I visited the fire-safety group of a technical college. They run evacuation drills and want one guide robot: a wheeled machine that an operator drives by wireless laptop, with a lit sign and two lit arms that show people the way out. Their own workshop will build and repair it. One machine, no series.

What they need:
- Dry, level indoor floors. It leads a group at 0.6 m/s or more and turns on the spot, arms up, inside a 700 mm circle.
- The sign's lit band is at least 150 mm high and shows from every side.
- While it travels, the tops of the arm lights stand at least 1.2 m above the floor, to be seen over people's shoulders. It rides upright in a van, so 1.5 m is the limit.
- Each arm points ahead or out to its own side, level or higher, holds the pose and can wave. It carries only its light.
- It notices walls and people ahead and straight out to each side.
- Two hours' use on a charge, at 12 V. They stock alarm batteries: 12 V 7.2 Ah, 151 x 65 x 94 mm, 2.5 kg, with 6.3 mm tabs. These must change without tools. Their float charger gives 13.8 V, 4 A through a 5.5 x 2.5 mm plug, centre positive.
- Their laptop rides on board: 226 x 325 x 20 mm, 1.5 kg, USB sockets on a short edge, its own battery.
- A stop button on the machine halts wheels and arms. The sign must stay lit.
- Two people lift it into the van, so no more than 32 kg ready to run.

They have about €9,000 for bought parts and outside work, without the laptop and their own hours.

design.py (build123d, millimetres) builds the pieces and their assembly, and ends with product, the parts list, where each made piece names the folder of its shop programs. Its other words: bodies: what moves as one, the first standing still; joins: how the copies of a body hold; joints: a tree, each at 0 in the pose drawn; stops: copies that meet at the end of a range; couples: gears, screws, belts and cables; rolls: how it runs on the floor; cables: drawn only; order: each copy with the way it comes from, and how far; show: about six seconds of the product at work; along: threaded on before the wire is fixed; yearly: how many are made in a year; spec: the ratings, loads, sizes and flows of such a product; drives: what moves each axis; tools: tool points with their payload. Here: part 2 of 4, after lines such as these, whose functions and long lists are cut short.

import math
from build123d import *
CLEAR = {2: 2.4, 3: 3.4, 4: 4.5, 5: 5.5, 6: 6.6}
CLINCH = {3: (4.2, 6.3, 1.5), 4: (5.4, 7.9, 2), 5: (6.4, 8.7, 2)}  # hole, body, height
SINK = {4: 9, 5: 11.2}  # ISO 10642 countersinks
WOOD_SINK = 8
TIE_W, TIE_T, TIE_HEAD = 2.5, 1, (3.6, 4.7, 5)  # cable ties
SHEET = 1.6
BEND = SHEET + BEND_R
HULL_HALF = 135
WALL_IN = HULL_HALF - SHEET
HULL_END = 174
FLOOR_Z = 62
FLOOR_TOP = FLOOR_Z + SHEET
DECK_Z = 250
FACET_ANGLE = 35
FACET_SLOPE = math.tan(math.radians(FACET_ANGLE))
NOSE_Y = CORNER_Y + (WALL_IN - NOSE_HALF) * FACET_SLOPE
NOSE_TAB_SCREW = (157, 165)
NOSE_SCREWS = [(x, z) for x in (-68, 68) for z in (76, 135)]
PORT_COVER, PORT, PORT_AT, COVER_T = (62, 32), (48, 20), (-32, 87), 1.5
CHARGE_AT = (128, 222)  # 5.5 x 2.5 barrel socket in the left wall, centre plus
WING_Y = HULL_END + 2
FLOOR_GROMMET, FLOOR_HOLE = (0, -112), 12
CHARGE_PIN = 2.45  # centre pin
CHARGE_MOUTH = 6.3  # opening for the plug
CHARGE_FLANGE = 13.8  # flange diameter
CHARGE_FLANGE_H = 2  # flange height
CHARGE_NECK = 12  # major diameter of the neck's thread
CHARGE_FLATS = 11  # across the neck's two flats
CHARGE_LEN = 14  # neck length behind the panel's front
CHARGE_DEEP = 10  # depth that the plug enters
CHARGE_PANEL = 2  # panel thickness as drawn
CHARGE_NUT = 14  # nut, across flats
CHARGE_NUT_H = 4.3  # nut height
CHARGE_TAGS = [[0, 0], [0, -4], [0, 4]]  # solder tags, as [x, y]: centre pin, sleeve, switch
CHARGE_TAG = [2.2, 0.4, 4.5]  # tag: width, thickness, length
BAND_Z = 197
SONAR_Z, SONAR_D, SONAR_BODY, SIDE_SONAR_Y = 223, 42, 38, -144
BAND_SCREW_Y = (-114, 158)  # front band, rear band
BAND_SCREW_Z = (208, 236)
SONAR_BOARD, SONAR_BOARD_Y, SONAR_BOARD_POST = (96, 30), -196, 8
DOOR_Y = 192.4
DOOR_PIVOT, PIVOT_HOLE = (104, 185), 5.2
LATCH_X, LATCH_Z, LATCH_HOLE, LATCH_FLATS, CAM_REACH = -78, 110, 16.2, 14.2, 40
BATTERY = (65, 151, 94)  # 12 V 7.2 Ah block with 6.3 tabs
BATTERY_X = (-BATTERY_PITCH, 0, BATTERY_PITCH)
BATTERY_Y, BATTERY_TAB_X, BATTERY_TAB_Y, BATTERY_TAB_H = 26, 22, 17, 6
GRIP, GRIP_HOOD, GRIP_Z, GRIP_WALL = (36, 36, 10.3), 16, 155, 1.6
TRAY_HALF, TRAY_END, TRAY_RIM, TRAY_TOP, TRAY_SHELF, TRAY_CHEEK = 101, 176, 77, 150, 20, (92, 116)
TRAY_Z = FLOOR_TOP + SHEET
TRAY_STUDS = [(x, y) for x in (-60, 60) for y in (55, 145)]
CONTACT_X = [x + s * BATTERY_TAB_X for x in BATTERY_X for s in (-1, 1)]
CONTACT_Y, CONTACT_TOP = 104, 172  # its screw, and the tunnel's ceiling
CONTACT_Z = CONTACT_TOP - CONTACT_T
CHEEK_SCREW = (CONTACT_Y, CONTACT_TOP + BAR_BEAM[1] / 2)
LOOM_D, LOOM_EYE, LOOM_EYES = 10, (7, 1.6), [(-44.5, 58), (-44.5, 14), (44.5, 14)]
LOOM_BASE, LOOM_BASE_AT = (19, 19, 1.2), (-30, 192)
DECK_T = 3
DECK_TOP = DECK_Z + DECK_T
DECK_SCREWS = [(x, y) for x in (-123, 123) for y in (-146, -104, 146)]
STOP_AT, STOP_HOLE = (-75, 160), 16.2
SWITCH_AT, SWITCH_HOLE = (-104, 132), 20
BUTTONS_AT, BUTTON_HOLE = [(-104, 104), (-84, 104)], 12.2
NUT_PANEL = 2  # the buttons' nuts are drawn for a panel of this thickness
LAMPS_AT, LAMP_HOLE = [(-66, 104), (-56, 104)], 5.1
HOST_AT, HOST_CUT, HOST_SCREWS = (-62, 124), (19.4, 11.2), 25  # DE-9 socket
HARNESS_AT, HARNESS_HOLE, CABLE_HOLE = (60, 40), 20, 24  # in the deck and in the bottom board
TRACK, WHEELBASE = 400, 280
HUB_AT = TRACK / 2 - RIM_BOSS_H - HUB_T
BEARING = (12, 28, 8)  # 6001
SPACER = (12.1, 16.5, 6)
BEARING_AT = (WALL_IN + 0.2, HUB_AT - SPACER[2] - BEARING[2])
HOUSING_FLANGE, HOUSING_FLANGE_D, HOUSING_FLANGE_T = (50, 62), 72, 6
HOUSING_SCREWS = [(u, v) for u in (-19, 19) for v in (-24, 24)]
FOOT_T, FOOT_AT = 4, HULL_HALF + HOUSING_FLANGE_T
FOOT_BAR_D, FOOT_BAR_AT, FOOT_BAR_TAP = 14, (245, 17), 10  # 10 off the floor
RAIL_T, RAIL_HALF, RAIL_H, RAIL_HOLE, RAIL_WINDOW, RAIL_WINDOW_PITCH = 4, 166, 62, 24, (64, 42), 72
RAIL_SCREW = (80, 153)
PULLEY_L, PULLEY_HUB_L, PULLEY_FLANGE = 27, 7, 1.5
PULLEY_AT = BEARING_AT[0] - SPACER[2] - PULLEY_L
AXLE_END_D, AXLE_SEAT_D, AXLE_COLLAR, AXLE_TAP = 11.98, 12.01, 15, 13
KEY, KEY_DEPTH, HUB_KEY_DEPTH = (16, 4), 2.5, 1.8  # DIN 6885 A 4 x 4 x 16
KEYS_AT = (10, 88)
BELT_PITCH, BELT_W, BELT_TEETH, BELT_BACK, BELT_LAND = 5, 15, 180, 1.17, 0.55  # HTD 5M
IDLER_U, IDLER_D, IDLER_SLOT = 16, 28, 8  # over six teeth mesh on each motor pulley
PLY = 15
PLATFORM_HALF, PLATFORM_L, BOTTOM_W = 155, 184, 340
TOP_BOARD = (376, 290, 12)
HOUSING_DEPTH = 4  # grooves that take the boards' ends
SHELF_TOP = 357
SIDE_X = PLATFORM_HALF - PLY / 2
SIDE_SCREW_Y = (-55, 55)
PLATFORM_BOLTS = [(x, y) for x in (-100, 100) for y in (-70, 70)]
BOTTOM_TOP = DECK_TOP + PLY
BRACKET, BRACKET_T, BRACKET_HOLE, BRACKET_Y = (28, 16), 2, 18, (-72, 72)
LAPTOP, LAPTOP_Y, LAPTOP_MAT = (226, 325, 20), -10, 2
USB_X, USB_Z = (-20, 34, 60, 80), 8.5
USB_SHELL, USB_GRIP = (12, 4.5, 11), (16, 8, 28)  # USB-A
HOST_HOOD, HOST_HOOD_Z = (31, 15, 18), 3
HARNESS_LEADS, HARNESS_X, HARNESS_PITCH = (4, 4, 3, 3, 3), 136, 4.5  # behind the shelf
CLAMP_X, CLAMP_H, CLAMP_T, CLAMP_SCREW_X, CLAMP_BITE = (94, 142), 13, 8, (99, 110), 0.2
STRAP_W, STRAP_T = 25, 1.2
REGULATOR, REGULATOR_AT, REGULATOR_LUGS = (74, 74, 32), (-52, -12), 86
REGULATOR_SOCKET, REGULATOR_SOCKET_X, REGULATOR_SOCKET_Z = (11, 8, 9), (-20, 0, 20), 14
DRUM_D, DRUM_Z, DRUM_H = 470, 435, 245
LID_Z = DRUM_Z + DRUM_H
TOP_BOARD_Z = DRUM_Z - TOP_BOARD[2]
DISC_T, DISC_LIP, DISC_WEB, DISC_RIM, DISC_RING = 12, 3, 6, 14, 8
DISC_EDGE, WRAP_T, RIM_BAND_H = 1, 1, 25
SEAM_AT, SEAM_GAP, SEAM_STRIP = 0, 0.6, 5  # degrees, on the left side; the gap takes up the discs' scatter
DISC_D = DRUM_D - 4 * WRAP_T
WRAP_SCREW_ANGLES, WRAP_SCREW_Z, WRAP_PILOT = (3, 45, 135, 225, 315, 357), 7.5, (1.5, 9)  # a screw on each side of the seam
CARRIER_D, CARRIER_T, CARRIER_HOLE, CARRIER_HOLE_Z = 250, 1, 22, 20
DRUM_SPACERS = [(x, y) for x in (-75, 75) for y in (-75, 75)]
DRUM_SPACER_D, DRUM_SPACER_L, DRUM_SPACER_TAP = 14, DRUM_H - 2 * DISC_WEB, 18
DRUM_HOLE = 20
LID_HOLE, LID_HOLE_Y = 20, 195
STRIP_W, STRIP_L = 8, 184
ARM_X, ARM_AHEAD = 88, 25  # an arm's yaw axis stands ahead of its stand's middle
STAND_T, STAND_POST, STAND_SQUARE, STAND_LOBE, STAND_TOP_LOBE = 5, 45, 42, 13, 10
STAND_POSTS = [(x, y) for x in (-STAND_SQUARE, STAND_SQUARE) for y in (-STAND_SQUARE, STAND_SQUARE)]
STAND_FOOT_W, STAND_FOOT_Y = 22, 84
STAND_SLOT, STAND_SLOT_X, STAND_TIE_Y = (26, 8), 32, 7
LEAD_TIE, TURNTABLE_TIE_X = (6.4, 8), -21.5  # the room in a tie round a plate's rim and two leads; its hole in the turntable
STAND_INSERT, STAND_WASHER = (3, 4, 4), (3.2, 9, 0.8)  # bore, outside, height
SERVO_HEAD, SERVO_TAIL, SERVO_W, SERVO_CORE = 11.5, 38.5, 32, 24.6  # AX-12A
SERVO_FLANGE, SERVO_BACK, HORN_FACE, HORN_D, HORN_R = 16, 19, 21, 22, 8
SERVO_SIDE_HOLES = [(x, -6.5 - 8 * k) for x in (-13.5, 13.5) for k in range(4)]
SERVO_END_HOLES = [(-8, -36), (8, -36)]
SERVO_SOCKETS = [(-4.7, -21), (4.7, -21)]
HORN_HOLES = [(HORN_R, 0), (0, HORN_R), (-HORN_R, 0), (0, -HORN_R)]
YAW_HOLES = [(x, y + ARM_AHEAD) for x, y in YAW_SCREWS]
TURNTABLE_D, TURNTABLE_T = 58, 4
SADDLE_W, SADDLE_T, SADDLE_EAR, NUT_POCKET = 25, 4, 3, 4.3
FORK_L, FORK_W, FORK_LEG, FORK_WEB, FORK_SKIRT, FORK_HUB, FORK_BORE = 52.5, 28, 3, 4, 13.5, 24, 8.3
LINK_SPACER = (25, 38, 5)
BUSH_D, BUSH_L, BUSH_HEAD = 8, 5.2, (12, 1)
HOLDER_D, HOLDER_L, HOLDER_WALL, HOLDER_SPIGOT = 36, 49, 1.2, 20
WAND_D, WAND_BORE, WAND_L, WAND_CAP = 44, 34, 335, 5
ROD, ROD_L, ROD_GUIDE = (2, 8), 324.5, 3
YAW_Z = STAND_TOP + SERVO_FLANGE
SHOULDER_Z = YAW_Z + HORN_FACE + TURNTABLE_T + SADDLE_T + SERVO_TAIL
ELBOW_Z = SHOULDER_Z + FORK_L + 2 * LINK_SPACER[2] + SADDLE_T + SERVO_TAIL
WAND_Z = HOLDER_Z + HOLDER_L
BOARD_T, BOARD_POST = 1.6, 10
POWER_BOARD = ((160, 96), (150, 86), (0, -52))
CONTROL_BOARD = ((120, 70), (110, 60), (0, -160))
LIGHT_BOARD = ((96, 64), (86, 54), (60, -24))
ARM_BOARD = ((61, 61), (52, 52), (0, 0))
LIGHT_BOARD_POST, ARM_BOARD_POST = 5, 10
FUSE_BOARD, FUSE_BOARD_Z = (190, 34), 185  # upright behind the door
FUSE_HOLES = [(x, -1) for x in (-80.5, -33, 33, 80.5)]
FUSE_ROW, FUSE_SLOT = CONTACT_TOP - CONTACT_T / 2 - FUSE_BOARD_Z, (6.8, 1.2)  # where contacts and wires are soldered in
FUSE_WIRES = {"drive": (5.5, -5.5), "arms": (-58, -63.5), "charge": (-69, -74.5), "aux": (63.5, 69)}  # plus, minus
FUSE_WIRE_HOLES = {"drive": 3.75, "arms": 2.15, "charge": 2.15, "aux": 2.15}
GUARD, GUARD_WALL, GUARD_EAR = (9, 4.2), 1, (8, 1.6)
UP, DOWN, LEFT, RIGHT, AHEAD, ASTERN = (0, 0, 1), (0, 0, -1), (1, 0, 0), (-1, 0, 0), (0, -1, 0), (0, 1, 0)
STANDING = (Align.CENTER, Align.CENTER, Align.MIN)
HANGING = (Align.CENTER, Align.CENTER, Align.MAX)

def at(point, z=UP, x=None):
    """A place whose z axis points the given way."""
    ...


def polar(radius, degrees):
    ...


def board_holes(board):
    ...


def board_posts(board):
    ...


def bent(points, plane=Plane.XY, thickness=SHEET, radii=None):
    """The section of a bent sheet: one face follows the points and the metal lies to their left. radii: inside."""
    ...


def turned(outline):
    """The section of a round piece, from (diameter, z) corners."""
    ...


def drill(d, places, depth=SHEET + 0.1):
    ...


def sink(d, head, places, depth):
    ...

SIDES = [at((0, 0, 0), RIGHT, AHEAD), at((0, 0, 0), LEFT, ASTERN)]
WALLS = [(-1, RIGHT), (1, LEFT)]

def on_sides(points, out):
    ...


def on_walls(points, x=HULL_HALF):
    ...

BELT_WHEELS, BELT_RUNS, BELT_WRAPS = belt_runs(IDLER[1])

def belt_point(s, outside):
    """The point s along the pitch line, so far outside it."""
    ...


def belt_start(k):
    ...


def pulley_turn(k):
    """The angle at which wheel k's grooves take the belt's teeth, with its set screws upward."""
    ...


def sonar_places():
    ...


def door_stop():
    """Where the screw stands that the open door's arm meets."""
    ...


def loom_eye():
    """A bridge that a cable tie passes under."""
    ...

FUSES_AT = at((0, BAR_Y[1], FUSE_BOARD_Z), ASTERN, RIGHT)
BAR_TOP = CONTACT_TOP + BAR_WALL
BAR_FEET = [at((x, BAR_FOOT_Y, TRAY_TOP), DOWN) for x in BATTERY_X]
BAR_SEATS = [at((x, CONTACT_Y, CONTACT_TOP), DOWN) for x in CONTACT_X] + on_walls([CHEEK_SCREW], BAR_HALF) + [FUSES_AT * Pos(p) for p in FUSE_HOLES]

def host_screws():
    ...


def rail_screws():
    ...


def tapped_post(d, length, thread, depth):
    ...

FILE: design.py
def make_belt():
    tooth = [(-1.5, 0), (-1.15, 1.3), (-0.45, 1.9), (0.45, 1.9), (1.15, 1.3), (1.5, 0)]
    inside = [belt_point(k * BELT_PITCH + s, -BELT_LAND - depth) for k in range(BELT_TEETH) for s, depth in tooth]
    with BuildPart() as belt:
        with BuildLine() as back:
            for k, wrap in enumerate(BELT_WRAPS):
                ThreePointArc(*[belt_point(belt_start(k) + wrap * part, BELT_BACK) for part in (0, 0.5, 1)])
                Line(belt_point(belt_start(k) + wrap, BELT_BACK), belt_point(belt_start((k + 1) % len(BELT_WRAPS)), BELT_BACK))
        extrude(Face(back.wire(), [Wire.make_polygon(inside)]), BELT_W, dir=UP)
    return belt.part


def make_idler_stud():
    with BuildPart() as stud:
        Cylinder(8, 0.8, align=HANGING)
        Cylinder(6, 22, align=HANGING)
        with Locations((0, 0, -20.6)):
            Cylinder(8, 1.4, align=HANGING)
        drill(6, [(0, 0)], 16)
    return stud.part


def make_idler_roller():
    with BuildPart() as roller:
        with Locations((0, 0, -0.9)):
            Cylinder(IDLER_D / 2, 19.6, align=HANGING)
        chamfer(roller.edges().filter_by(GeomType.CIRCLE), 0.5)
        Hole(6.025)
    return roller.part


# ---------------------------------------------------------------- platform


def regulator_screws():
    return [(REGULATOR_AT[0] + s * REGULATOR_LUGS / 2, REGULATOR_AT[1]) for s in (-1, 1)]


def side_screws():
    return [(s * SIDE_X, y) for s in (-1, 1) for y in SIDE_SCREW_Y]


def make_bottom_board():
    with BuildPart() as board:
        Box(BOTTOM_W, PLATFORM_L, PLY, align=STANDING)
        with Locations(*[(s * SIDE_X, 0, PLY) for s in (-1, 1)]):
            Box(PLY + 0.2, PLATFORM_L, HOUSING_DEPTH, align=HANGING, mode=Mode.SUBTRACT)
        sink(CLEAR[4], WOOD_SINK, [at((x, y, 0), DOWN) for x, y in side_screws()], PLY)
        drill(CLEAR[5], PLATFORM_BOLTS, PLY)
        drill(CABLE_HOLE, [HARNESS_AT], PLY)
        drill(2.8, [(x, y, PLY) for x, y in regulator_screws()], FACE_PILOT_DEPTH)
        drill(2, [(x, y, PLY) for x, y in board_posts(LIGHT_BOARD)], FACE_PILOT_DEPTH)
    return board.part


SIDE_Z = BOTTOM_TOP - HOUSING_DEPTH
SIDE_H = TOP_BOARD_Z + HOUSING_DEPTH - SIDE_Z
SHELF_AT = SHELF_TOP - PLY / 2 - SIDE_Z
SHELF_W = 2 * (PLATFORM_HALF - PLY + HOUSING_DEPTH)
SIDE_BRACKET_AT = TOP_BOARD_Z - BRACKET_HOLE - SIDE_Z
PILOT_DEPTH, FACE_PILOT_DEPTH, CLAMP_PILOT_DEPTH = 30, 11.5, 13


def make_side_board():
    """Drawn lying, with its inner face up."""
    with BuildPart() as board:
        Box(PLATFORM_L, SIDE_H, PLY, align=(Align.CENTER, Align.MIN, Align.MIN))
        with Locations((0, SHELF_AT, PLY)):
            Box(PLATFORM_L, PLY + 0.2, HOUSING_DEPTH, align=HANGING, mode=Mode.SUBTRACT)
        sink(CLEAR[4], WOOD_SINK, [at((y, SHELF_AT, 0), DOWN) for y in SIDE_SCREW_Y], PLY)
        drill(2.8, [at((y, 0, PLY / 2), AHEAD) for y in SIDE_SCREW_Y], PILOT_DEPTH)
        drill(2.8, [(y, SIDE_BRACKET_AT, PLY) for y in BRACKET_Y], FACE_PILOT_DEPTH)
    return board.part


STRAP_SLOT = (STRAP_W + 6, 6)
STRAP_SLOT_X = LAPTOP[0] / 2 + STRAP_SLOT[1] / 2


def make_shelf():
    with BuildPart() as shelf:
        with BuildSketch():
            Rectangle(SHELF_W, PLATFORM_L)
            with GridLocations(2 * STRAP_SLOT_X, 0, 2, 1):
                SlotCenterToCenter(*STRAP_SLOT, rotation=90, mode=Mode.SUBTRACT)
        extrude(amount=PLY)
        drill(2.8, [at((s * SHELF_W / 2, y, PLY / 2), way) for s, way in WALLS for y in SIDE_SCREW_Y], PILOT_DEPTH)
        drill(2, [at((x, PLATFORM_L / 2, PLY / 2), ASTERN) for x in CLAMP_SCREW_X], CLAMP_PILOT_DEPTH)
    return shelf.part


def make_harness_clamp():
    """Presses the leads for drum and arms against the shelf's edge, which takes their pull."""
    with BuildPart() as clamp:
        with BuildSketch() as section:
            with Locations((CLAMP_X[0], 0)):
                Rectangle(CLAMP_X[1] - CLAMP_X[0], CLAMP_T, align=Align.MIN)
            fillet(section.vertices().group_by(Axis.Y)[-1], 2)
            for k, d in enumerate(HARNESS_LEADS):
                with Locations((HARNESS_X - k * HARNESS_PITCH, 0)):
                    Rectangle(HARNESS_PITCH, 2 * (d - CLAMP_BITE), mode=Mode.SUBTRACT)
        extrude(amount=CLAMP_H / 2, both=True)
        drill(CLEAR[3], [at((x, CLAMP_T, 0), ASTERN) for x in CLAMP_SCREW_X], CLAMP_T)
    return clamp.part


def bracket_bolts():
    return [(s * (PLATFORM_HALF - PLY - BRACKET_HOLE), y) for s in (-1, 1) for y in BRACKET_Y]


TOP_GROOVE = (PLY + 0.2, PLATFORM_L + 8, 3.5)


def make_top_board():
    with BuildPart() as board:
        Box(*TOP_BOARD, align=STANDING)
        with BuildSketch():
            with GridLocations(2 * SIDE_X, 0, 2, 1):
                RectangleRounded(*TOP_GROOVE)
        extrude(amount=HOUSING_DEPTH, mode=Mode.SUBTRACT)
        sink(CLEAR[4], SINK[4], [(x, y, TOP_BOARD[2]) for x, y in bracket_bolts()], TOP_BOARD[2])
        drill(CLEAR[5], DRUM_SPACERS, TOP_BOARD[2])
        drill(DRUM_HOLE, [(0, 0)], TOP_BOARD[2])
    return board.part


def make_corner_bracket():
    leg, width = BRACKET
    with BuildPart() as bracket:
        extrude(bent([(leg, 0), (0, 0), (0, -leg)], Plane.XZ, BRACKET_T, [BRACKET_T]), width / 2, both=True)
        drill(CLEAR[4], [at((BRACKET_HOLE, 0, 0)), at((0, 0, -BRACKET_HOLE), RIGHT)], BRACKET_T)
    return bracket.part


def make_laptop_mat():
    with BuildPart() as mat:
        with BuildSketch():
            RectangleRounded(LAPTOP[0] - 16, PLATFORM_L - 14, 8)
        extrude(amount=LAPTOP_MAT)
    return mat.part


def make_laptop():
    width, length, height = LAPTOP
    with BuildPart() as laptop:
        with BuildSketch():
            RectangleRounded(width, length, 12)
        extrude(amount=height)
        fillet(laptop.edges().group_by(Axis.Z)[0], 7)
        fillet(laptop.edges().group_by(Axis.Z)[-1], 3)
        with BuildSketch(Plane.XY.offset(13)):  # the shut lid's seam
            RectangleRounded(width + 2, length + 2, 12)
            RectangleRounded(width - 4, length - 4, 10, mode=Mode.SUBTRACT)
        extrude(amount=1, mode=Mode.SUBTRACT)
        with Locations(*[(x, length / 2, USB_Z) for x in USB_X]):  # USB sockets
            Box(USB_SHELL[0], 2 * USB_SHELL[2], USB_SHELL[1], mode=Mode.SUBTRACT)
    return laptop.part


def make_strap():
    height = PLY + LAPTOP_MAT + LAPTOP[2]
    with BuildPart() as strap:
        with BuildSketch(Plane.XZ):
            with Locations((0, height / 2)):
                RectangleRounded(LAPTOP[0] + 2 * STRAP_T, height + 2 * STRAP_T, STRAP_T)
                Rectangle(LAPTOP[0], height, mode=Mode.SUBTRACT)
        extrude(amount=STRAP_W / 2, both=True)
    return strap.part


def make_regulator():
    width, length, height = REGULATOR
    with BuildPart() as regulator:
        Box(width, length, height, align=STANDING)
        with Locations((0, 0, height)):
            with GridLocations(7, 0, 10, 1):
                Box(4, length, 8, align=HANGING, mode=Mode.SUBTRACT)
        with BuildSketch():
            SlotCenterToCenter(REGULATOR_LUGS, 14)
        extrude(amount=3)
        with Locations(*[(x, length / 2, REGULATOR_SOCKET_Z) for x in REGULATOR_SOCKET_X]):  # keyed sockets: two outputs and the input
            Box(*REGULATOR_SOCKET, align=(Align.CENTER, Align.MIN, Align.CENTER))
        drill(CLEAR[4], [(s * REGULATOR_LUGS / 2, 0) for s in (-1, 1)], 3)
    return regulator.part


# ---------------------------------------------------------------- drum

DISC_BOSS = CARRIER_D - 2 * CARRIER_T - 3


def drum_disc():
    """Floor or lid, with its outer face on z = 0: a lip, a rim for the wrap and a ring for the light carrier."""
    rim = DISC_D - 2 * DISC_RIM
    with BuildPart() as disc:
        revolve(turned([(0, 0), (DRUM_D - 2 * DISC_EDGE, 0), (DRUM_D, DISC_EDGE), (DRUM_D, DISC_LIP), (DISC_D, DISC_LIP), (DISC_D, DISC_T), (rim, DISC_T), (rim, DISC_WEB),
                        (DISC_BOSS, DISC_WEB), (DISC_BOSS, DISC_T), (DISC_BOSS - 2 * DISC_RING, DISC_T), (DISC_BOSS - 2 * DISC_RING, DISC_WEB), (0, DISC_WEB)]))
        drill(WRAP_PILOT[0], [at(polar(DISC_D / 2, a) + Vector(0, 0, WRAP_SCREW_Z), polar(1, a)) for a in WRAP_SCREW_ANGLES], WRAP_PILOT[1])
    return disc.part


def make_drum_floor():
    with BuildPart() as floor:
        add(drum_disc())
        drill(CLEAR[5], DRUM_SPACERS, DISC_T)
        drill(DRUM_HOLE, [(0, 0)], DISC_T)
    return floor.part


def stand_bolts():
    return [(s * ARM_X + x, y) for s in (-1, 1) for x, y in STAND_POSTS]


def make_drum_lid():
    """Drawn upside down."""
    with BuildPart() as lid:
        add(drum_disc())
        sink(CLEAR[5], SINK[5], [at((x, y, 0), DOWN) for x, y in DRUM_SPACERS], DISC_T)
        drill(CLEAR[3], stand_bolts(), DISC_T)
        drill(LID_HOLE, [(0, -LID_HOLE_Y)], DISC_T)
    return lid.part


def hoop(d, height, arc, hole_heights=()):
    """Rolled sheet that spans so many degrees: a long one has its gap at the seam, a short one lies over it."""
    with BuildPart() as ring:
        with BuildSketch(Plane.XZ.rotated((0, 0, hoop_start(arc)))):
            with Locations((d / 2 - WRAP_T, 0)):
                Rectangle(WRAP_T, height, align=Align.MIN)
        revolve(revolution_arc=arc)
        for z in hole_heights:
            drill(CLEAR[2], [at(polar(d / 2, a) + Vector(0, 0, z), polar(1, a)) for a in WRAP_SCREW_ANGLES])
    return ring.part


def hoop_start(arc):
    return SEAM_AT + (180 if arc > 180 else 0) - arc / 2


WRAP_H = DRUM_H - 2 * DISC_LIP
WRAP_HOLES = (WRAP_SCREW_Z - DISC_LIP, WRAP_H - WRAP_SCREW_Z + DISC_LIP)
CARRIER_L = DRUM_H - 2 * DISC_WEB


def make_wrap():
    return hoop(DRUM_D - 2 * WRAP_T, WRAP_H, 360 - SEAM_GAP, WRAP_HOLES)


def make_rim_band():
    return hoop(DRUM_D, RIM_BAND_H, 360 - SEAM_GAP, WRAP_HOLES[:1])


SEAM_STRIP_H = WRAP_H - 2 * RIM_BAND_H - 1


def make_seam_strip():
    # Stuck over the wrap's seam, in place of a lap that the rolls can't form
    return hoop(DRUM_D, SEAM_STRIP_H, SEAM_STRIP)


def make_light_carrier():
    with BuildPart() as carrier:
        Cylinder(CARRIER_D / 2, CARRIER_L, align=STANDING)
        Hole(CARRIER_D / 2 - CARRIER_T)
        drill(CARRIER_HOLE, [at((0, CARRIER_D / 2, z), ASTERN) for z in (CARRIER_HOLE_Z, CARRIER_L - CARRIER_HOLE_Z)], 2 * CARRIER_T)
    return carrier.part


def make_drum_spacer():
    return tapped_post(DRUM_SPACER_D, DRUM_SPACER_L, 5, DRUM_SPACER_TAP)


def make_red_strip():
    with BuildPart() as strip:
        Cylinder(CARRIER_D / 2 + 0.6, STRIP_W)
        with PolarLocations(CARRIER_D / 2 + 1, 24, 7.5):
            Box(2, 5, 5)
        Hole(CARRIER_D / 2 + 0.05)
    return strip.part


def light_strip(length, thickness, lamps):
    with BuildPart() as strip:
        Box(length, STRIP_W, thickness, align=STANDING)
        with GridLocations(length / lamps, 0, lamps, 1):
            Box(5, 5, thickness + 1.4, align=STANDING)
    return strip.part


# ---------------------------------------------------------------- arms


def stand_outline(lobe, waist):
    """Four lobes round the posts, joined by hollow sides."""
    with BuildSketch() as outline:
        with BuildLine():
            corner = Vector(STAND_SQUARE, STAND_SQUARE)
            sweep = 2 * math.degrees(math.atan((STAND_SQUARE + lobe - waist) / STAND_SQUARE))
            start, end = corner + polar(lobe, -sweep), corner + polar(lobe, 90 + sweep)
            for turn in (0, 90, 180, 270):
                ThreePointArc(*[p.rotate(Axis.Z, turn) for p in (start, corner + polar(lobe, 45), end)])
                ThreePointArc(*[p.rotate(Axis.Z, turn) for p in (end, Vector(0, waist), Vector(-end.X, end.Y))])
        make_face()
    return outline.sketch


def make_stand_base():
    """Its two curved feet reach toward +x and meet those of the other stand."""
    with BuildPart() as base:
        with BuildSketch():
            add(stand_outline(STAND_LOBE, 46))
            for s in (-1, 1):
                SlotArc(Edge.make_tangent_arc((ARM_X, s * STAND_FOOT_Y), (-1, 0), (STAND_SQUARE, s * STAND_SQUARE)), STAND_FOOT_W)
            with Locations((ARM_X - 0.3, 0)):
                Rectangle(ARM_X, 3 * STAND_FOOT_Y, align=(Align.MIN, Align.CENTER), mode=Mode.SUBTRACT)
            Circle(15, mode=Mode.SUBTRACT)
        extrude(amount=STAND_T)
        drill(CLEAR[3], STAND_POSTS, STAND_T)
        drill(STAND_INSERT[1], board_holes(ARM_BOARD), STAND_T)
    return base.part


def make_stand_top():
    with BuildPart() as top:
        with BuildSketch():
            add(stand_outline(STAND_TOP_LOBE, 42))
            with Locations((0, ARM_AHEAD - 11)):  # window for the servo's back and its plugs
                RectangleRounded(20, 43, 1, mode=Mode.SUBTRACT)
            with GridLocations(2 * STAND_SLOT_X, 0, 2, 1):
                SlotOverall(*STAND_SLOT, rotation=90, mode=Mode.SUBTRACT)
        extrude(amount=STAND_T)
        drill(CLEAR[3], STAND_POSTS, STAND_T)
        drill(CLEAR[2], YAW_HOLES, STAND_T)
    return top.part


def make_turntable():
    with BuildPart() as disc:
        Cylinder(TURNTABLE_D / 2, TURNTABLE_T, align=STANDING)
        drill(6, [(0, 0)], TURNTABLE_T)
        drill(CLEAR[2], HORN_HOLES, TURNTABLE_T)
        drill(CLEAR[3], [(TURNTABLE_TIE_X, 0)], TURNTABLE_T)
    return disc.part


def make_link_spacer():
    with BuildPart() as spacer:
        with BuildSketch():
            RectangleRounded(LINK_SPACER[0], LINK_SPACER[1], 3)
        extrude(amount=LINK_SPACER[2])
        drill(6, [(0, 0)], LINK_SPACER[2])
        drill(CLEAR[2], HORN_HOLES, LINK_SPACER[2])
    return spacer.part


SADDLE_POCKET, FORK_POCKET = 2.1, 1.6


def make_saddle():
    """Takes a servo by the end of its case."""
    bottom, inside = -SERVO_TAIL - SADDLE_T, SERVO_FLANGE + 0.05
    with BuildPart() as saddle:
        with BuildSketch():
            with Locations((0, bottom)):
                Rectangle(SADDLE_W, SADDLE_T + 6.2, align=(Align.CENTER, Align.MIN))
        extrude(amount=inside + SADDLE_EAR, both=True)
        fillet(saddle.edges().filter_by(Axis.Z).group_by(Axis.Y)[-1], 3)
        with Locations((0, -SERVO_TAIL)):
            Box(SADDLE_W, 10, 2 * inside, align=(Align.CENTER, Align.MIN, Align.CENTER), mode=Mode.SUBTRACT)
        chamfer(saddle.edges().filter_by(Axis.X).group_by(Axis.Y)[0], 1)
        drill(CLEAR[2], SERVO_END_HOLES, SERVO_BACK + 1)
        seat = Plane.XZ.offset(SERVO_TAIL)
        with BuildSketch(seat):
            with Locations(*HORN_HOLES):
                RegularPolygon(NUT_POCKET / 2, 6, major_radius=False)
        extrude(amount=SADDLE_POCKET, mode=Mode.SUBTRACT)
        drill(CLEAR[2], [seat.location * Pos(p) for p in HORN_HOLES], SADDLE_T)
        drill(6, [seat.location], SADDLE_T)
    return saddle.part


def make_fork():
    """One leg is screwed to the horn; the other turns on the pivot bush."""
    outside, skirt = HORN_FACE + FORK_LEG, FORK_L - FORK_SKIRT
    with BuildPart() as fork:
        with BuildSketch():
            Circle(FORK_HUB / 2)
            Polygon((-FORK_HUB / 2, 0), (FORK_HUB / 2, 0), (FORK_W / 2, skirt), (FORK_W / 2, FORK_L), (-FORK_W / 2, FORK_L), (-FORK_W / 2, skirt), align=None)
        extrude(amount=outside, both=True)
        chamfer(fork.edges().filter_by(Axis.X).group_by(Axis.Y)[-1], 4.5)
        with Locations((0, skirt)):
            Box(2 * FORK_W, FORK_L + FORK_HUB, 2 * HORN_FACE, align=(Align.CENTER, Align.MAX, Align.CENTER), mode=Mode.SUBTRACT)
        with BuildSketch(Plane.YZ):  # room under the web, between the skirts
            with Locations((FORK_L - FORK_WEB, 0)):
                RectangleRounded(2 * FORK_SKIRT, 2 * HORN_FACE, 4, align=(Align.MAX, Align.CENTER))
        extrude(amount=FORK_W / 2 - 2, both=True, mode=Mode.SUBTRACT)
        with Locations((0, 0, -HORN_FACE)):  # thrust boss in place of a loose washer
            Cone(7.5, 6.5, HORN_FACE - SERVO_BACK - 0.2, align=STANDING)
        with BuildSketch():
            with Locations((0, 25)):
                RectangleRounded(12, 18, 3)
        extrude(amount=outside, both=True, mode=Mode.SUBTRACT)
        drill(FORK_BORE, [(0, 0)], outside)
        drill(CLEAR[2], [(x, y, outside) for x, y in HORN_HOLES], FORK_LEG)
        web = Plane.XZ.offset(FORK_WEB - FORK_L)
        with BuildSketch(web):
            with Locations(*HORN_HOLES):
                RegularPolygon(NUT_POCKET / 2, 6, major_radius=False)
        extrude(amount=-FORK_POCKET, mode=Mode.SUBTRACT)
        drill(CLEAR[2], [web.location * Pos(p) for p in HORN_HOLES], FORK_WEB)
        drill(6, [web.location], FORK_WEB)
    return fork.part


def make_pivot_bush():
    head_d, head_t = BUSH_HEAD
    with BuildPart() as bush:
        revolve(turned([(CLEAR[3], 0), (BUSH_D - 0.6, 0), (BUSH_D, 0.3), (BUSH_D, BUSH_L), (head_d, BUSH_L), (head_d, BUSH_L + head_t), (CLEAR[3], BUSH_L + head_t)]))
    return bush.part


HOLDER_LEAD_X, HOLDER_LEAD_Z, HOLDER_BOSS = 9, 14, 11  # way for the lights' lead, which is potted in the well round the boss
HOLDER_FLOOR, HOLDER_SEAT = 2, (23, 6.5)  # the ring that takes the inserts


def make_wand_holder():
    spigot, top = WAND_BORE - 0.1, HOLDER_L + HOLDER_SPIGOT
    room, well, roof = HOLDER_D - 2 * HOLDER_WALL, spigot - 2 * HOLDER_WALL, HOLDER_L - 1.5
    with BuildPart() as holder:
        revolve(turned([(6, 0), (HOLDER_D - 2, 0), (HOLDER_D, 1), (HOLDER_D, HOLDER_L), (spigot, HOLDER_L), (spigot, top - 1), (spigot - 0.6, top), (well, top),
                        (well, HOLDER_L), (HOLDER_BOSS, HOLDER_L), (HOLDER_BOSS, top), (0, top), (0, roof), (room, roof), (room, HOLDER_FLOOR),
                        (HOLDER_SEAT[0], HOLDER_FLOOR), HOLDER_SEAT, (6, HOLDER_SEAT[1])]))
        with Locations((0, 0, top)):  # socket for the light rod
            Box(ROD[0] + 0.2, ROD[1] + 0.2, HOLDER_SPIGOT - 5, align=HANGING, mode=Mode.SUBTRACT)
        drill(4, [(-HOLDER_LEAD_X, 0, top)], HOLDER_SPIGOT + 3)
        drill(6, [at((-HOLDER_D / 2, 0, HOLDER_LEAD_Z), RIGHT)], 2 * HOLDER_WALL)
        drill(3, HORN_HOLES, 5.5)
    return holder.part


def make_wand():
    with BuildPart() as wand:
        Cylinder(WAND_D / 2, WAND_L, align=STANDING)
        Hole(WAND_BORE / 2)
    return wand.part


def make_wand_cap():
    with BuildPart() as cap:
        Cylinder(WAND_BORE / 2 - 0.05, WAND_CAP, align=HANGING)
    return cap.part


def make_rod_guide():
    """Keeps the light rod's tip in the middle of the wand."""
    with BuildPart() as guide:
        Cylinder(WAND_BORE / 2 - 0.05, ROD_GUIDE, align=HANGING)
        Box(ROD[0] + 0.2, ROD[1] + 0.2, ROD_GUIDE, align=HANGING, mode=Mode.SUBTRACT)
    return guide.part


def make_light_rod():
    with BuildPart() as rod:
        Box(*ROD, ROD_L, align=STANDING)
    return rod.part


def make_servo_case():
    core, flange = SERVO_CORE / 2, SERVO_W / 2
    with BuildPart() as case:
        with BuildSketch():
            Polygon((-core, 5 - SERVO_TAIL), (core, 5 - SERVO_TAIL), (core, SERVO_HEAD - 4), (core - 4, SERVO_HEAD), (4 - core, SERVO_HEAD), (-core, SERVO_HEAD - 4), align=None)
        extrude(amount=SERVO_FLANGE, both=True)
        with BuildSketch(Plane.XY.offset(SERVO_FLANGE - 3.5), Plane.XY.offset(-SERVO_FLANGE)):
            Polygon((-flange, -3), (-flange, 4.5 - SERVO_TAIL), (4.5 - flange, -SERVO_TAIL), (flange - 4.5, -SERVO_TAIL), (flange, 4.5 - SERVO_TAIL), (flange, -3), align=None)
        extrude(amount=3.5)
        with Locations(*[(0, -10.5 - 8 * k) for k in range(3)]):
            Box(SERVO_W, 1.4, 2 * SERVO_FLANGE)
        with Locations((0, 2.5 - SERVO_TAIL)):
            Box(8, 5, 2 * SERVO_FLANGE)
        with BuildSketch():
            with Locations((0, -21.7)):
                RectangleRounded(19, 20, 2)
        extrude(amount=SERVO_BACK)
        with BuildSketch():
            with Locations((0, -11)):
                RectangleRounded(19, 41, 2)
        extrude(amount=-SERVO_BACK)
        with Locations(*[(x, y, -SERVO_BACK) for x, y in SERVO_SOCKETS]):
            Box(8.2, 4.2, 6, align=STANDING, mode=Mode.SUBTRACT)
        drill(2, [(x, y, s * SERVO_FLANGE) for x, y in SERVO_SIDE_HOLES + SERVO_END_HOLES for s in (-1, 1)], 3.5)
        drill(3, [(0, 0, -SERVO_BACK)], 6)
        drill(8.1, [(0, 0, SERVO_FLANGE)], 8)
    return case.part


def make_servo_horn():
    with BuildPart() as horn:
        revolve(turned([(0, SERVO_FLANGE - 8), (8, SERVO_FLANGE - 8), (8, SERVO_FLANGE + 0.2), (HORN_D, SERVO_FLANGE + 0.2), (HORN_D, HORN_FACE - 0.5), (HORN_D - 1, HORN_FACE),
                        (6, HORN_FACE), (6, HORN_FACE - 1), (0, HORN_FACE - 1)]))
        drill(2, [(x, y, HORN_FACE) for x, y in HORN_HOLES], 4.8)
    return horn.part


def make_servo_plug():
    with BuildPart() as plug:
        Box(8.2, 4.24, 8, align=STANDING)
    return plug.part


# ---------------------------------------------------------------- circuit boards


def bare_board(board):
    with BuildPart() as plate:
        with BuildSketch():
            RectangleRounded(*board[0], 3)
        extrude(amount=BOARD_T)
        drill(3.2, board_holes(board))
    return plate.part


def make_power_board():
    return bare_board(POWER_BOARD)


def make_fuse_board():
    with BuildPart() as plate:
        with BuildSketch():
            RectangleRounded(*FUSE_BOARD, 3)
            with Locations(*[(x, FUSE_ROW) for x in CONTACT_X]):
                SlotOverall(*FUSE_SLOT, mode=Mode.SUBTRACT)
        extrude(amount=BOARD_T)
        drill(3.2, FUSE_HOLES)
        for name, poles in FUSE_WIRES.items():
            drill(FUSE_WIRE_HOLES[name], [(x, FUSE_ROW) for x in poles])
    return plate.part


def make_control_board():
    return bare_board(CONTROL_BOARD)


def make_light_board():
    return bare_board(LIGHT_BOARD)


def make_arm_board():
    return bare_board(ARM_BOARD)


# ---------------------------------------------------------------- other bought units


def make_battery():
    width, length, height = BATTERY
    with BuildPart() as battery:
        Box(width, length, height, align=(Align.CENTER, Align.MIN, Align.MIN))
        fillet(battery.edges().filter_by(Axis.Z), 3)
        chamfer(battery.edges().group_by(Axis.Z)[0], 1.7)
        for s in (-1, 1):
            with Locations((s * BATTERY_TAB_X, BATTERY_TAB_Y - 5, height)):
                Box(6.3, 2, BATTERY_TAB_H, align=STANDING)
            with Locations((s * BATTERY_TAB_X, BATTERY_TAB_Y, height + BATTERY_TAB_H)):
                Box(6.3, 12, 0.8, align=HANGING)
    return battery.part


def make_sonar():
    with BuildPart() as sonar:
        revolve(turned([(0, -9), (SONAR_BODY - 1, -9), (SONAR_BODY, -8.5), (SONAR_BODY, 0), (SONAR_D, 0), (SONAR_D, 1), (SONAR_D - 1.6, 1.8), (SONAR_BODY - 1, 1.8), (SONAR_BODY - 2, 1), (0, 1)]))
    return sonar.part


def make_sonar_board():
    with BuildPart() as board:
        Box(*SONAR_BOARD, BOARD_T, align=STANDING)
        with Locations((0, -9, BOARD_T)):  # transducer sockets
            with GridLocations(9.5, 0, 8, 1):
                Box(7.4, 5.8, 7, align=STANDING)
        with Locations((0, 9, BOARD_T)):
            Box(22, 5.8, 7, align=STANDING)
        with Locations((26, 6, BOARD_T)):  # transformer
            Box(12, 12, 12, align=STANDING)
        drill(3.2, [(s * (SONAR_BOARD[0] / 2 - 5), 0) for s in (-1, 1)])
    return board.part


CAM_AT = DOOR_Y - (WING_Y + (HULL_HALF + LATCH_X - CAM_REACH) * FACET_SLOPE - SHEET / math.cos(math.radians(FACET_ANGLE))) + 0.03


def make_latch_housing():
    with BuildPart() as housing:
        with BuildSketch():
            SlotOverall(48, 22, rotation=90)
        extrude(amount=2.5)
        Cylinder(8, CAM_AT - 0.1, align=HANGING)
        with Locations(*[(s * 8, 0) for s in (-1, 1)]):
            Box(2, 16, CAM_AT, align=HANGING, mode=Mode.SUBTRACT)
        Hole(4.05)
    return housing.part


def make_latch_knob():
    with BuildPart() as knob:
        with BuildSketch(Plane.XY.offset(2.6)):
            SlotOverall(38, 10, rotation=90)
        extrude(amount=9)
        fillet(knob.edges().group_by(Axis.Z)[-1], 2)
        with Locations((0, 0, 2.6)):
            Cylinder(4, CAM_AT + 2.6, align=HANGING)
        with Locations((0, 0, -CAM_AT)):
            Box(5.6, 5.6, 1.9, align=HANGING)
        drill(3, [(0, 0, -CAM_AT - 2)], 7)
    return knob.part


def make_latch_cam():
    with BuildPart() as cam:
        with BuildSketch(Plane.XY.offset(-CAM_AT)):
            with Locations((CAM_REACH / 2 - 3.5, 0)):
                SlotOverall(CAM_REACH + 7, 14)
            Rectangle(5.6, 5.6, mode=Mode.SUBTRACT)
        extrude(amount=-2)
    return cam.part


def panel_nut(d, flats, height, panel=0):
    with BuildPart() as ring:
        with BuildSketch(Plane.XY.offset(-panel)):
            RegularPolygon(flats / 2, 6, major_radius=False)
            Circle(d / 2, mode=Mode.SUBTRACT)
        extrude(amount=-height)
    return ring.part


def make_stop_body():
    with BuildPart() as body:
        Cylinder(10, 5, align=STANDING)
        fillet(body.edges().group_by(Axis.Z)[-1], 1.2)
        Cylinder(8, 9.5, align=HANGING)
        drill(13.4, [(0, 0, 5)], 5)
    return body.part


def make_stop_nut():
    with BuildPart() as ring:
        with BuildSketch(Plane.XY.offset(-NUT_PANEL)):
            Circle(10)
            with PolarLocations(10, 12):
                Circle(1, mode=Mode.SUBTRACT)
            Circle(8, mode=Mode.SUBTRACT)
        extrude(amount=-4)
    return ring.part


def make_stop_head():
    with BuildPart() as head:
        with Locations((0, 0, 27)):
            Cylinder(15, 14, align=HANGING)
        fillet(head.edges().group_by(Axis.Z)[-1], 7)
        fillet(head.edges().group_by(Axis.Z)[0], 1.5)
        with Locations((0, 0, 4.2)):
            Cylinder(6.55, 10, align=STANDING)
    return head.part


def make_stop_contacts():
    with BuildPart() as contacts:
        with Locations((0, 0, -9.5)):
            Box(20, 20, 6, align=HANGING)
            fillet(contacts.edges().filter_by(Axis.Z), 2)
            with GridLocations(8.8, 0, 2, 1):
                Box(8.5, 17.8, 18.5, align=HANGING)
        with Locations((0, 0, -28)):
            with GridLocations(8.8, 13.3, 2, 2):
                Box(2.8, 0.5, 6, align=HANGING)
    return contacts.part


def make_switch_body():
    with BuildPart() as body:
        Cylinder(11.5, 2, align=STANDING)
        fillet(body.edges().group_by(Axis.Z)[-1], 1)
        Cylinder(9.85, 14, align=HANGING)
        with BuildSketch(Plane.XZ):  # sprung wings that snap behind the panel
            Polygon((-10.6, -DECK_T), (-9.6, -13), (9.6, -13), (10.6, -DECK_T), align=None)
        extrude(amount=2.5, both=True)
        Sphere(8.5, mode=Mode.SUBTRACT)
        with Locations((0, -3.5, -14), (0, 3.5, -14)):
            Box(4.8, 0.8, 8, align=HANGING)
    return body.part


def make_switch_rocker():
    with BuildPart() as rocker:
        Sphere(8.3)
        with BuildSketch(Plane.YZ):
            Polygon((-10, -4), (10, -4), (10, 5.4), (0, 1.8), (-10, 1.8), align=None)
        extrude(amount=10, both=True, mode=Mode.INTERSECT)
    return rocker.part


def make_button_body():
    with BuildPart() as body:
        revolve(turned([(0, -18), (10, -18), (10, -12), (12, -12), (12, 0), (14, 0), (14, 0.7), (12.4, 1.5), (9.2, 1.5), (9.2, -2.6), (0, -2.6)]))
        with Locations((-2.5, 0, -18), (2.5, 0, -18)):
            Box(0.5, 2.2, 5, align=HANGING)
    return body.part


def make_button_cap():
    with BuildPart() as cap:
        with Locations((0, 0, -1)):
            Cylinder(4.5, 2.8, align=STANDING)
        fillet(cap.edges().group_by(Axis.Z)[-1], 0.25)
    return cap.part


def make_lamp():
    with BuildPart() as lamp:
        Cylinder(2.5, 8.6, align=STANDING)
        fillet(lamp.edges().group_by(Axis.Z)[-1], 2.4)
        Cylinder(2.9, 1, align=STANDING)
        Box(3, 0.5, 4, align=HANGING)
    return lamp.part


def make_host_socket():
    with BuildPart() as socket:
        with BuildSketch():
            RectangleRounded(31, 12.5, 1.5)
        extrude(amount=1)
        with BuildSketch() as shell:
            Trapezoid(17, 8, 80)
            fillet(shell.vertices(), 2)
        extrude(amount=7)
        extrude(shell.sketch, -9)
        drill(3.2, [(s * HOST_SCREWS / 2, 0) for s in (-1, 1)])
    return socket.part


def make_host_plug():
    with BuildPart() as plug:
        with Locations((0, 0, HOST_HOOD_Z)):
            Box(*HOST_HOOD, align=STANDING)
        fillet(plug.edges().filter_by(Axis.Z), 2)
        with BuildSketch() as shell:
            Trapezoid(16.96, 7.96, 80)
            fillet(shell.vertices(), 2)
        extrude(amount=7, mode=Mode.SUBTRACT)
    return plug.part


def make_usb_plug():
    with BuildPart() as plug:
        with Locations((0, 0, 1)):
            Box(*USB_GRIP, align=STANDING)
            fillet(plug.edges().filter_by(Axis.Z), 2)
            Box(USB_SHELL[0], USB_SHELL[1] + 0.04, USB_SHELL[2] + 1, align=HANGING)
    return plug.part

def make_charge_body():
    with BuildPart() as body:
        Cylinder(CHARGE_NECK / 2, CHARGE_LEN, align=(Align.CENTER, Align.CENTER, Align.MAX))
        Box(CHARGE_NECK, CHARGE_FLATS, 2 * CHARGE_LEN, mode=Mode.INTERSECT)  # two flats keep it from turning
        Cylinder(CHARGE_FLANGE / 2, CHARGE_FLANGE_H, align=(Align.CENTER, Align.CENTER, Align.MIN))
        chamfer(body.edges().group_by(Axis.Z)[-1], 0.5)
        with Locations((0, 0, CHARGE_FLANGE_H)):
            Cylinder(CHARGE_MOUTH / 2, CHARGE_DEEP, align=(Align.CENTER, Align.CENTER, Align.MAX), mode=Mode.SUBTRACT)
    return body.part


def make_charge_metal():
    wide, thick, long = CHARGE_TAG
    with BuildPart() as metal:
        with Locations((0, 0, CHARGE_FLANGE_H - CHARGE_DEEP)):
            Cylinder(CHARGE_PIN / 2, CHARGE_DEEP - 1, align=(Align.CENTER, Align.CENTER, Align.MIN))
        fillet(metal.edges().group_by(Axis.Z)[-1], 0.3 * CHARGE_PIN)
        for x, y in CHARGE_TAGS:
            with Locations((x, y, -CHARGE_LEN - long / 2)):
                Box(wide, thick, long)
            with Locations(Location((x, y, -CHARGE_LEN - 0.65 * long), (90, 0, 0))):
                Cylinder(0.28 * wide, 2, mode=Mode.SUBTRACT)  # wire eye
    return metal.part


def make_charge_nut():
    with BuildPart() as nut:
        with BuildSketch(Plane.XY.offset(-CHARGE_PANEL)):
            RegularPolygon(CHARGE_NUT / 2, 6, major_radius=False, rotation=30)
            Circle(CHARGE_NECK / 2 + 0.02, mode=Mode.SUBTRACT)
        extrude(amount=-CHARGE_NUT_H)
    return nut.part


def cable_tie(width, height, radius):
    """Drawn closed round a room of this size, which stands on z = 0; the leads lie in its rounded top."""
    with BuildPart() as tie:
        with BuildSketch(Plane.XZ) as room:
            Rectangle(width, height, align=(Align.CENTER, Align.MIN))
            fillet(room.vertices().group_by(Axis.Y)[-1], radius)
            offset(amount=TIE_T)
        extrude(amount=TIE_W / 2, both=True)
        with BuildSketch(Plane.XZ) as room:
            Rectangle(width, height, align=(Align.CENTER, Align.MIN))
            fillet(room.vertices().group_by(Axis.Y)[-1], radius)
        extrude(amount=TIE_W, both=True, mode=Mode.SUBTRACT)
        with Locations((-width / 2, 0, 0)):
            Box(*TIE_HEAD, align=(Align.MAX, Align.CENTER, Align.MIN))
    return tie.part


def make_tie_base():
    with BuildPart() as base:
        with BuildSketch():
            RectangleRounded(*LOOM_BASE[:2], 2)
        extrude(amount=LOOM_BASE[2])
        extrude(Pos(0, 0, LOOM_BASE[2]) * loom_eye(), LOOM_D / 2, both=True)
    return base.part


def snap_bushing(hole, panel):
    """Lines a hole for cables: a flange on one side of the panel, a barb on the other."""
    sleeve, bore = hole - 0.2, hole - 2.6
    with BuildPart() as bushing:
        revolve(turned([(bore, 0.6), (bore + 2, 1.6), (hole + 2, 1.6), (hole + 3, 1), (hole + 3, 0), (sleeve, 0), (sleeve, -panel - 0.1), (hole + 0.9, -panel - 0.1), (hole - 1, -panel - 4), (bore, -panel - 4)]))
        with Locations((0, 0, -0.5)):
            with PolarLocations(hole / 2, 4):
                Box(4, 1.5, panel + 4, align=HANGING, mode=Mode.SUBTRACT)
    return bushing.part


def make_key():
    with BuildPart() as key:
        with BuildSketch():
            SlotOverall(*KEY)
        extrude(amount=KEY[1])
    return key.part


def make_pivot_screw():
    with BuildPart() as pivot:
        revolve(turned([(0, -13), (4, -13), (4, -5), (5, -5), (5, 0), (9, 0), (9, 3.6), (8.2, 4), (0, 4)]))
        hex_socket(2.5, 4, 2)
    return pivot.part


def hex_socket(flats, top, depth):
    add(Solid.extrude(Face(Wire.make_polygon([polar(flats / math.sqrt(3), 60 * k) + Vector(0, 0, top) for k in range(6)])), (0, 0, -depth)), mode=Mode.SUBTRACT)


def screw(standard, d, length):
    """A standard screw: its origin is the middle of the face that bears on the work, or of the outer end if it is countersunk or a set screw."""
    key = {2: 1.5, 3: 2.5, 4: 3, 5: 4}[d] if standard == "ISO4762" else 0.6 * d
    top = {"ISO4762": d, "ISO7380": 0.55 * d, "TAPPING": 0.83 * d}.get(standard, 0)
    head = {2: 3.8, 3: 5.5, 4: 7, 5: 8.5}[d] if standard == "ISO4762" else {"ISO10642": 2.24 * d, "WOOD": 2 * d, "ISO4026": d}.get(standard, min(1.9 * d, 10.5))
    point = (0.2 * d, 0.8 * d) if standard in ("WOOD", "TAPPING") else (0.78 * d, 0.12 * d)
    with BuildPart() as part:
        with BuildSketch(Plane.XZ):
            with BuildLine():
                shank = [(0, top), (0, -length), (point[0] / 2, -length), (d / 2, point[1] - length)]
                if standard in ("ISO7380", "TAPPING"):
                    Polyline(*shank, (d / 2, 0), (head / 2, 0), (head / 2, 0.15 * top))
                    RadiusArc((head / 2, 0.15 * top), (0.4 * d, top), -0.55 * head)
                    Line((0.4 * d, top), (0, top))
                elif standard == "ISO4762":
                    Polyline(*shank, (d / 2, 0), (head / 2, 0), (head / 2, 0.9 * top), (head / 2 - 0.08 * d, top), close=True)
                elif standard == "ISO4026":
                    Polyline(*shank, (d / 2, 0), close=True)
                else:
                    Polyline(*shank, (d / 2, (d - head) / 2), (head / 2, 0), close=True)
            make_face()
        revolve()
        hex_socket(0.5 * d if standard == "ISO4026" else key, top, 0.4 * d)
    return part.part


def nut(d, height):
    with BuildPart() as part:
        with BuildSketch():
            RegularPolygon({2: 2, 4: 3.5}[d], 6, major_radius=False)
            Circle(d / 2, mode=Mode.SUBTRACT)
        extrude(amount=height)
    return part.part


def ring(bore, outside, height, align=STANDING):
    with BuildPart() as part:
        Cylinder(outside / 2, height, align=align)
        if bore:
            Hole(bore / 2)
    return part.part


def clinch_nut(d):
    hole, body, height = CLINCH[d]
    with BuildPart() as part:
        revolve(turned([(d, -0.9), (hole, -0.9), (hole, 0), (body, 0), (body, height), (d, height)]))
    return part.part


def hex_post(length, stud=0):
    with BuildPart() as post:
        with BuildSketch():
            RegularPolygon(2.75, 6, major_radius=False)
        extrude(amount=length)
        drill(3, [(0, 0, length)] if stud else [(0, 0, 0), (0, 0, length)], 7 if stud else 10)
        if stud:
            Cylinder(1.5, stud, align=HANGING)
    return post.part


# ---------------------------------------------------------------- where the copies lie

FLIP, OVER = Rot(0, 180, 0), Rot(180, 0, 0)
HERE = [Location()]
WHEELS = [side * Pos(*BELT_WHEELS[k][0]) for side in SIDES for k in (0, 4)]
TURNED_WHEELS = [side * Pos(*BELT_WHEELS[k][0]) * Rot(0, 0, pulley_turn(k)) for side in SIDES for k in (0, 4)]
SHAFTS = [side * Pos(*BELT_WHEELS[k][0]) * Rot(0, 0, pulley_turn(k)) for side in SIDES for k in (1, 3)]
STANDS = [Pos(-ARM_X, 0, 0), Pos(ARM_X, 0, 0)]
ARMS = [stand * Pos(0, -ARM_AHEAD, 0) for stand in STANDS]
YAW, SHOULDER, ELBOW = at((0, 0, YAW_Z), UP, RIGHT), at((0, 0, SHOULDER_Z), LEFT, ASTERN), at((0, 0, ELBOW_Z), LEFT, ASTERN)
LATCH = at((LATCH_X, DOOR_Y, LATCH_Z), ASTERN, RIGHT)
CHARGE = at((HULL_HALF, *CHARGE_AT), LEFT, ASTERN)
FLOOR_BOARD_Z = FLOOR_Z + BOARD_POST
LIGHT_BOARD_Z = BOTTOM_TOP + LIGHT_BOARD_POST
ARM_BOARD_Z = LID_Z + STAND_T + ARM_BOARD_POST
SONAR_BOARD_Z = BAND_Z + SONAR_BOARD_POST
SONAR_POSTS = [(s * (SONAR_BOARD[0] / 2 - 5), SONAR_BOARD_Y) for s in (-1, 1)]
STRIP_Y, STRIP_Z, UNDER_STRIP_Y = HULL_END - STRIP_W / 2, FLOOR_Z + BEND + STRIP_L / 2 - 1.5, 160
WAND_STRIP_L, WAND_STRIP_TOP = 280, WAND_Z + WAND_L - 15
STAND_TIE_X = -STAND_SLOT_X - (STAND_SLOT[1] + LEAD_TIE[0]) / 2
SHOULDER_TIE_X = (LEAD_TIE[0] - TURNTABLE_D) / 2
LINK_TIE_Z = SHOULDER_Z + FORK_L + 1.5 * LINK_SPACER[2]
ROD_Z = WAND_Z + 5


def within(frames, places):
    return [frame * place for frame in frames for place in places]


def level(points, z, way=UP):
    return [at((x, y, z), way, LEFT) for x, y in points]


def out(z):
    return [Pos(0, 0, z)]


def set_screws(on_flat, on_round):
    return [at((on_flat + 6, 0, PULLEY_AT + PULLEY_HUB_L / 2), LEFT), at((0, on_round + 6, PULLEY_AT + PULLEY_HUB_L / 2), ASTERN)]


PITCH_SERVOS = within(ARMS, [SHOULDER, ELBOW])
FLOOR_POSTS = board_posts(POWER_BOARD) + board_posts(CONTROL_BOARD)
BAND_SCREWS = [[(y, z) for z in BAND_SCREW_Z] for y in BAND_SCREW_Y]
NOSE_TAB_AT = [(-NOSE_TAB_SCREW[0], NOSE_TAB_SCREW[1])]
BRACKETS = [at((s * (PLATFORM_HALF - PLY), y, TOP_BOARD_Z), UP, (-s, 0, 0)) for s in (-1, 1) for y in BRACKET_Y]

PLACES = {
    # hull
    "Hull": HERE, "Nose": HERE, "Sonar band": HERE, "Rear band": HERE, "Door": HERE, "Battery tray": HERE,
    "Front chin": out(BAND_Z), "Rear chin": out(BAND_Z), "Deck": out(DECK_Z),
    "Port cover": [at((PORT_AT[0], -NOSE_Y, PORT_AT[1]), AHEAD, LEFT)],
    "Charge socket": [CHARGE], "Charge pin": [CHARGE],
    "Charge nut": within([CHARGE], out(CHARGE_PANEL - SHEET)),
    "Deck nut": level(DECK_SCREWS, DECK_Z - SHEET, DOWN),
    "Deck screw": level(DECK_SCREWS, DECK_TOP),
    "Bulkhead nut": [at((x, 2 * SHEET - NOSE_Y, z), ASTERN) for x, z in NOSE_SCREWS],
    "Nose screw": [at((x, -NOSE_Y, z), AHEAD) for x, z in NOSE_SCREWS],
    "Tab nut": [p * FLIP for points in (NOSE_TAB_AT, *BAND_SCREWS) for p in on_walls(points, WALL_IN - SHEET)],
    "Tab screw": [p for points in (NOSE_TAB_AT, *BAND_SCREWS) for p in on_walls(points)],
    "Floor standoff": level(FLOOR_POSTS, FLOOR_Z),
    "Power board": level([POWER_BOARD[2]], FLOOR_BOARD_Z),
    "Control board": level([CONTROL_BOARD[2]], FLOOR_BOARD_Z),
    "Floor board screw": level(FLOOR_POSTS, FLOOR_BOARD_Z + BOARD_T),
    "Floor grommet": level([FLOOR_GROMMET], FLOOR_TOP),
    "Sonar": sonar_places() + on_walls([(SIDE_SONAR_Y, SONAR_Z)]),
    "Sonar standoff": level(SONAR_POSTS, BAND_Z),
    "Sonar board": level([(0, SONAR_BOARD_Y)], SONAR_BOARD_Z),
    "Sonar board screw": level(SONAR_POSTS, SONAR_BOARD_Z + BOARD_T),
    "White strip": [at((s * HULL_HALF, y, STRIP_Z), way, UP) for s, way in WALLS for y in (-STRIP_Y, STRIP_Y)] + level([(0, -UNDER_STRIP_Y + 10), (0, UNDER_STRIP_Y)], FLOOR_Z, DOWN),
    # batteries and door
    "Tray stud": level(TRAY_STUDS, TRAY_Z, DOWN),
    "Tray nut": level(TRAY_STUDS, FLOOR_Z, DOWN),
    "Contact bar": HERE,
    "Foot insert": BAR_FEET,
    "Bar insert": BAR_SEATS,
    "Bar screw": within(BAR_FEET, out(SHEET)),
    "Cheek screw": on_walls([CHEEK_SCREW], TRAY_HALF),
    "Battery contact": level([(x, CONTACT_Y) for x in CONTACT_X], CONTACT_Z),
    "Contact screw": level([(x, CONTACT_Y) for x in CONTACT_X], CONTACT_Z, DOWN),
    "Fuse board": [FUSES_AT],
    "Fuse guard": within([FUSES_AT], out(BOARD_T)),
    "Fuse board screw": within([FUSES_AT], level(FUSE_HOLES, BOARD_T + GUARD_EAR[1])),
    "Tie base": level([LOOM_BASE_AT], DECK_Z, DOWN),
    "Loom tie": level(LOOM_EYES, BAR_TOP + LOOM_EYE[1]) + level([LOOM_BASE_AT], DECK_Z - LOOM_BASE[2] - LOOM_EYE[1], DOWN),
    "Battery": level([(x, BATTERY_Y) for x in BATTERY_X], TRAY_Z),
    "Battery grip": [at((x, BATTERY_Y + BATTERY[1], GRIP_Z), ASTERN, RIGHT) for x in BATTERY_X],
    "Door pad": [at((0, DOOR_Y - SHEET, GRIP_Z - GRIP_HOOD / 2), AHEAD, LEFT)],
    "Door washer": level([DOOR_PIVOT], FLOOR_TOP),
    "Door pivot": level([DOOR_PIVOT], FLOOR_Z, DOWN) + level([DOOR_PIVOT], BAND_Z + SHEET),
    "Door pivot nut": level([DOOR_PIVOT], FLOOR_Z + 5) + level([DOOR_PIVOT], BAND_Z + SHEET - 5, DOWN),
    "Door stop nut": level([door_stop()], BAND_Z + SHEET),
    "Door stop screw": level([door_stop()], BAND_Z + SHEET + CLINCH[4][2]),
    "Latch housing": [LATCH], "Latch knob": [LATCH], "Latch cam": [LATCH],
    "Latch nut": [LATCH * Pos(0, 0, -SHEET)],
    "Latch screw": [LATCH * Pos(0, 0, -CAM_AT - 2) * FLIP],
    # deck
    "Platform nut": level(PLATFORM_BOLTS, DECK_Z, DOWN),
    "Deck grommet": level([HARNESS_AT], DECK_TOP),
    "Stop body": level([STOP_AT], DECK_TOP), "Stop head": level([STOP_AT], DECK_TOP), "Stop contacts": level([STOP_AT], DECK_TOP), "Stop nut": level([STOP_AT], DECK_Z + NUT_PANEL),
    "Main switch": level([SWITCH_AT], DECK_TOP), "Main switch rocker": level([SWITCH_AT], DECK_TOP),
    "Button body": level(BUTTONS_AT, DECK_TOP), "Button cap": level(BUTTONS_AT, DECK_TOP), "Button nut": level(BUTTONS_AT, DECK_Z + NUT_PANEL),
    "Status lamp": level(LAMPS_AT, DECK_Z - 1),
    "Host socket": level([HOST_AT], DECK_TOP),
    "Host plug": level([HOST_AT], DECK_TOP),
    "Host screw": level(host_screws(), DECK_TOP + 1),
    # drive
    "Axle rail": within(SIDES, out(WALL_IN - RAIL_T)),
    "Rail nut": [p * FLIP for p in on_sides(rail_screws(), WALL_IN - RAIL_T)],
    "Rail screw": on_sides([RAIL_SCREW], HULL_HALF),
    "Bearing housing": within(WHEELS, out(HULL_HALF)),
    "Housing screw": within(WHEELS, level(HOUSING_SCREWS[1::2], HULL_HALF + HOUSING_FLANGE_T)),
    "Foot plate": within(SIDES, [Pos(0, 0, FOOT_AT), Pos(0, 0, FOOT_AT + FOOT_T) * FLIP]),
    "Foot screw": within(WHEELS, level(HOUSING_SCREWS[::2], FOOT_AT + FOOT_T)),
    "Foot bar": [at((-FOOT_AT, s * FOOT_BAR_AT[0], FOOT_BAR_AT[1]), LEFT) for s in (-1, 1)],
    "Foot bar screw": on_sides([(s * FOOT_BAR_AT[0], FOOT_BAR_AT[1]) for s in (1, -1)], FOOT_AT + FOOT_T),
    "Bearing outer ring": within(WHEELS, [Pos(0, 0, z) for z in BEARING_AT]),
    "Bearing inner ring": within(WHEELS, [Pos(0, 0, z) for z in BEARING_AT]),
    "Axle": within(TURNED_WHEELS, out(PULLEY_AT)),
    "Axle spacer": within(WHEELS, out(PULLEY_AT + PULLEY_L) + out(HUB_AT - SPACER[2])),
    "Axle key": within(TURNED_WHEELS, [at((BEARING[0] / 2 - KEY_DEPTH, 0, PULLEY_AT + z), LEFT, UP) for z in KEYS_AT]),
    "Axle pulley": within(TURNED_WHEELS, out(PULLEY_AT)),
    "Axle set screw": within(TURNED_WHEELS, set_screws(BEARING[0] / 2 - KEY_DEPTH + KEY[1], AXLE_END_D / 2)),
    "Hub": within(TURNED_WHEELS, out(HUB_AT)),
    "Rim half": within(TURNED_WHEELS, [Pos(0, 0, TRACK / 2) * OVER, Pos(0, 0, TRACK / 2)]),
    "Tyre": within(WHEELS, out(TRACK / 2)),
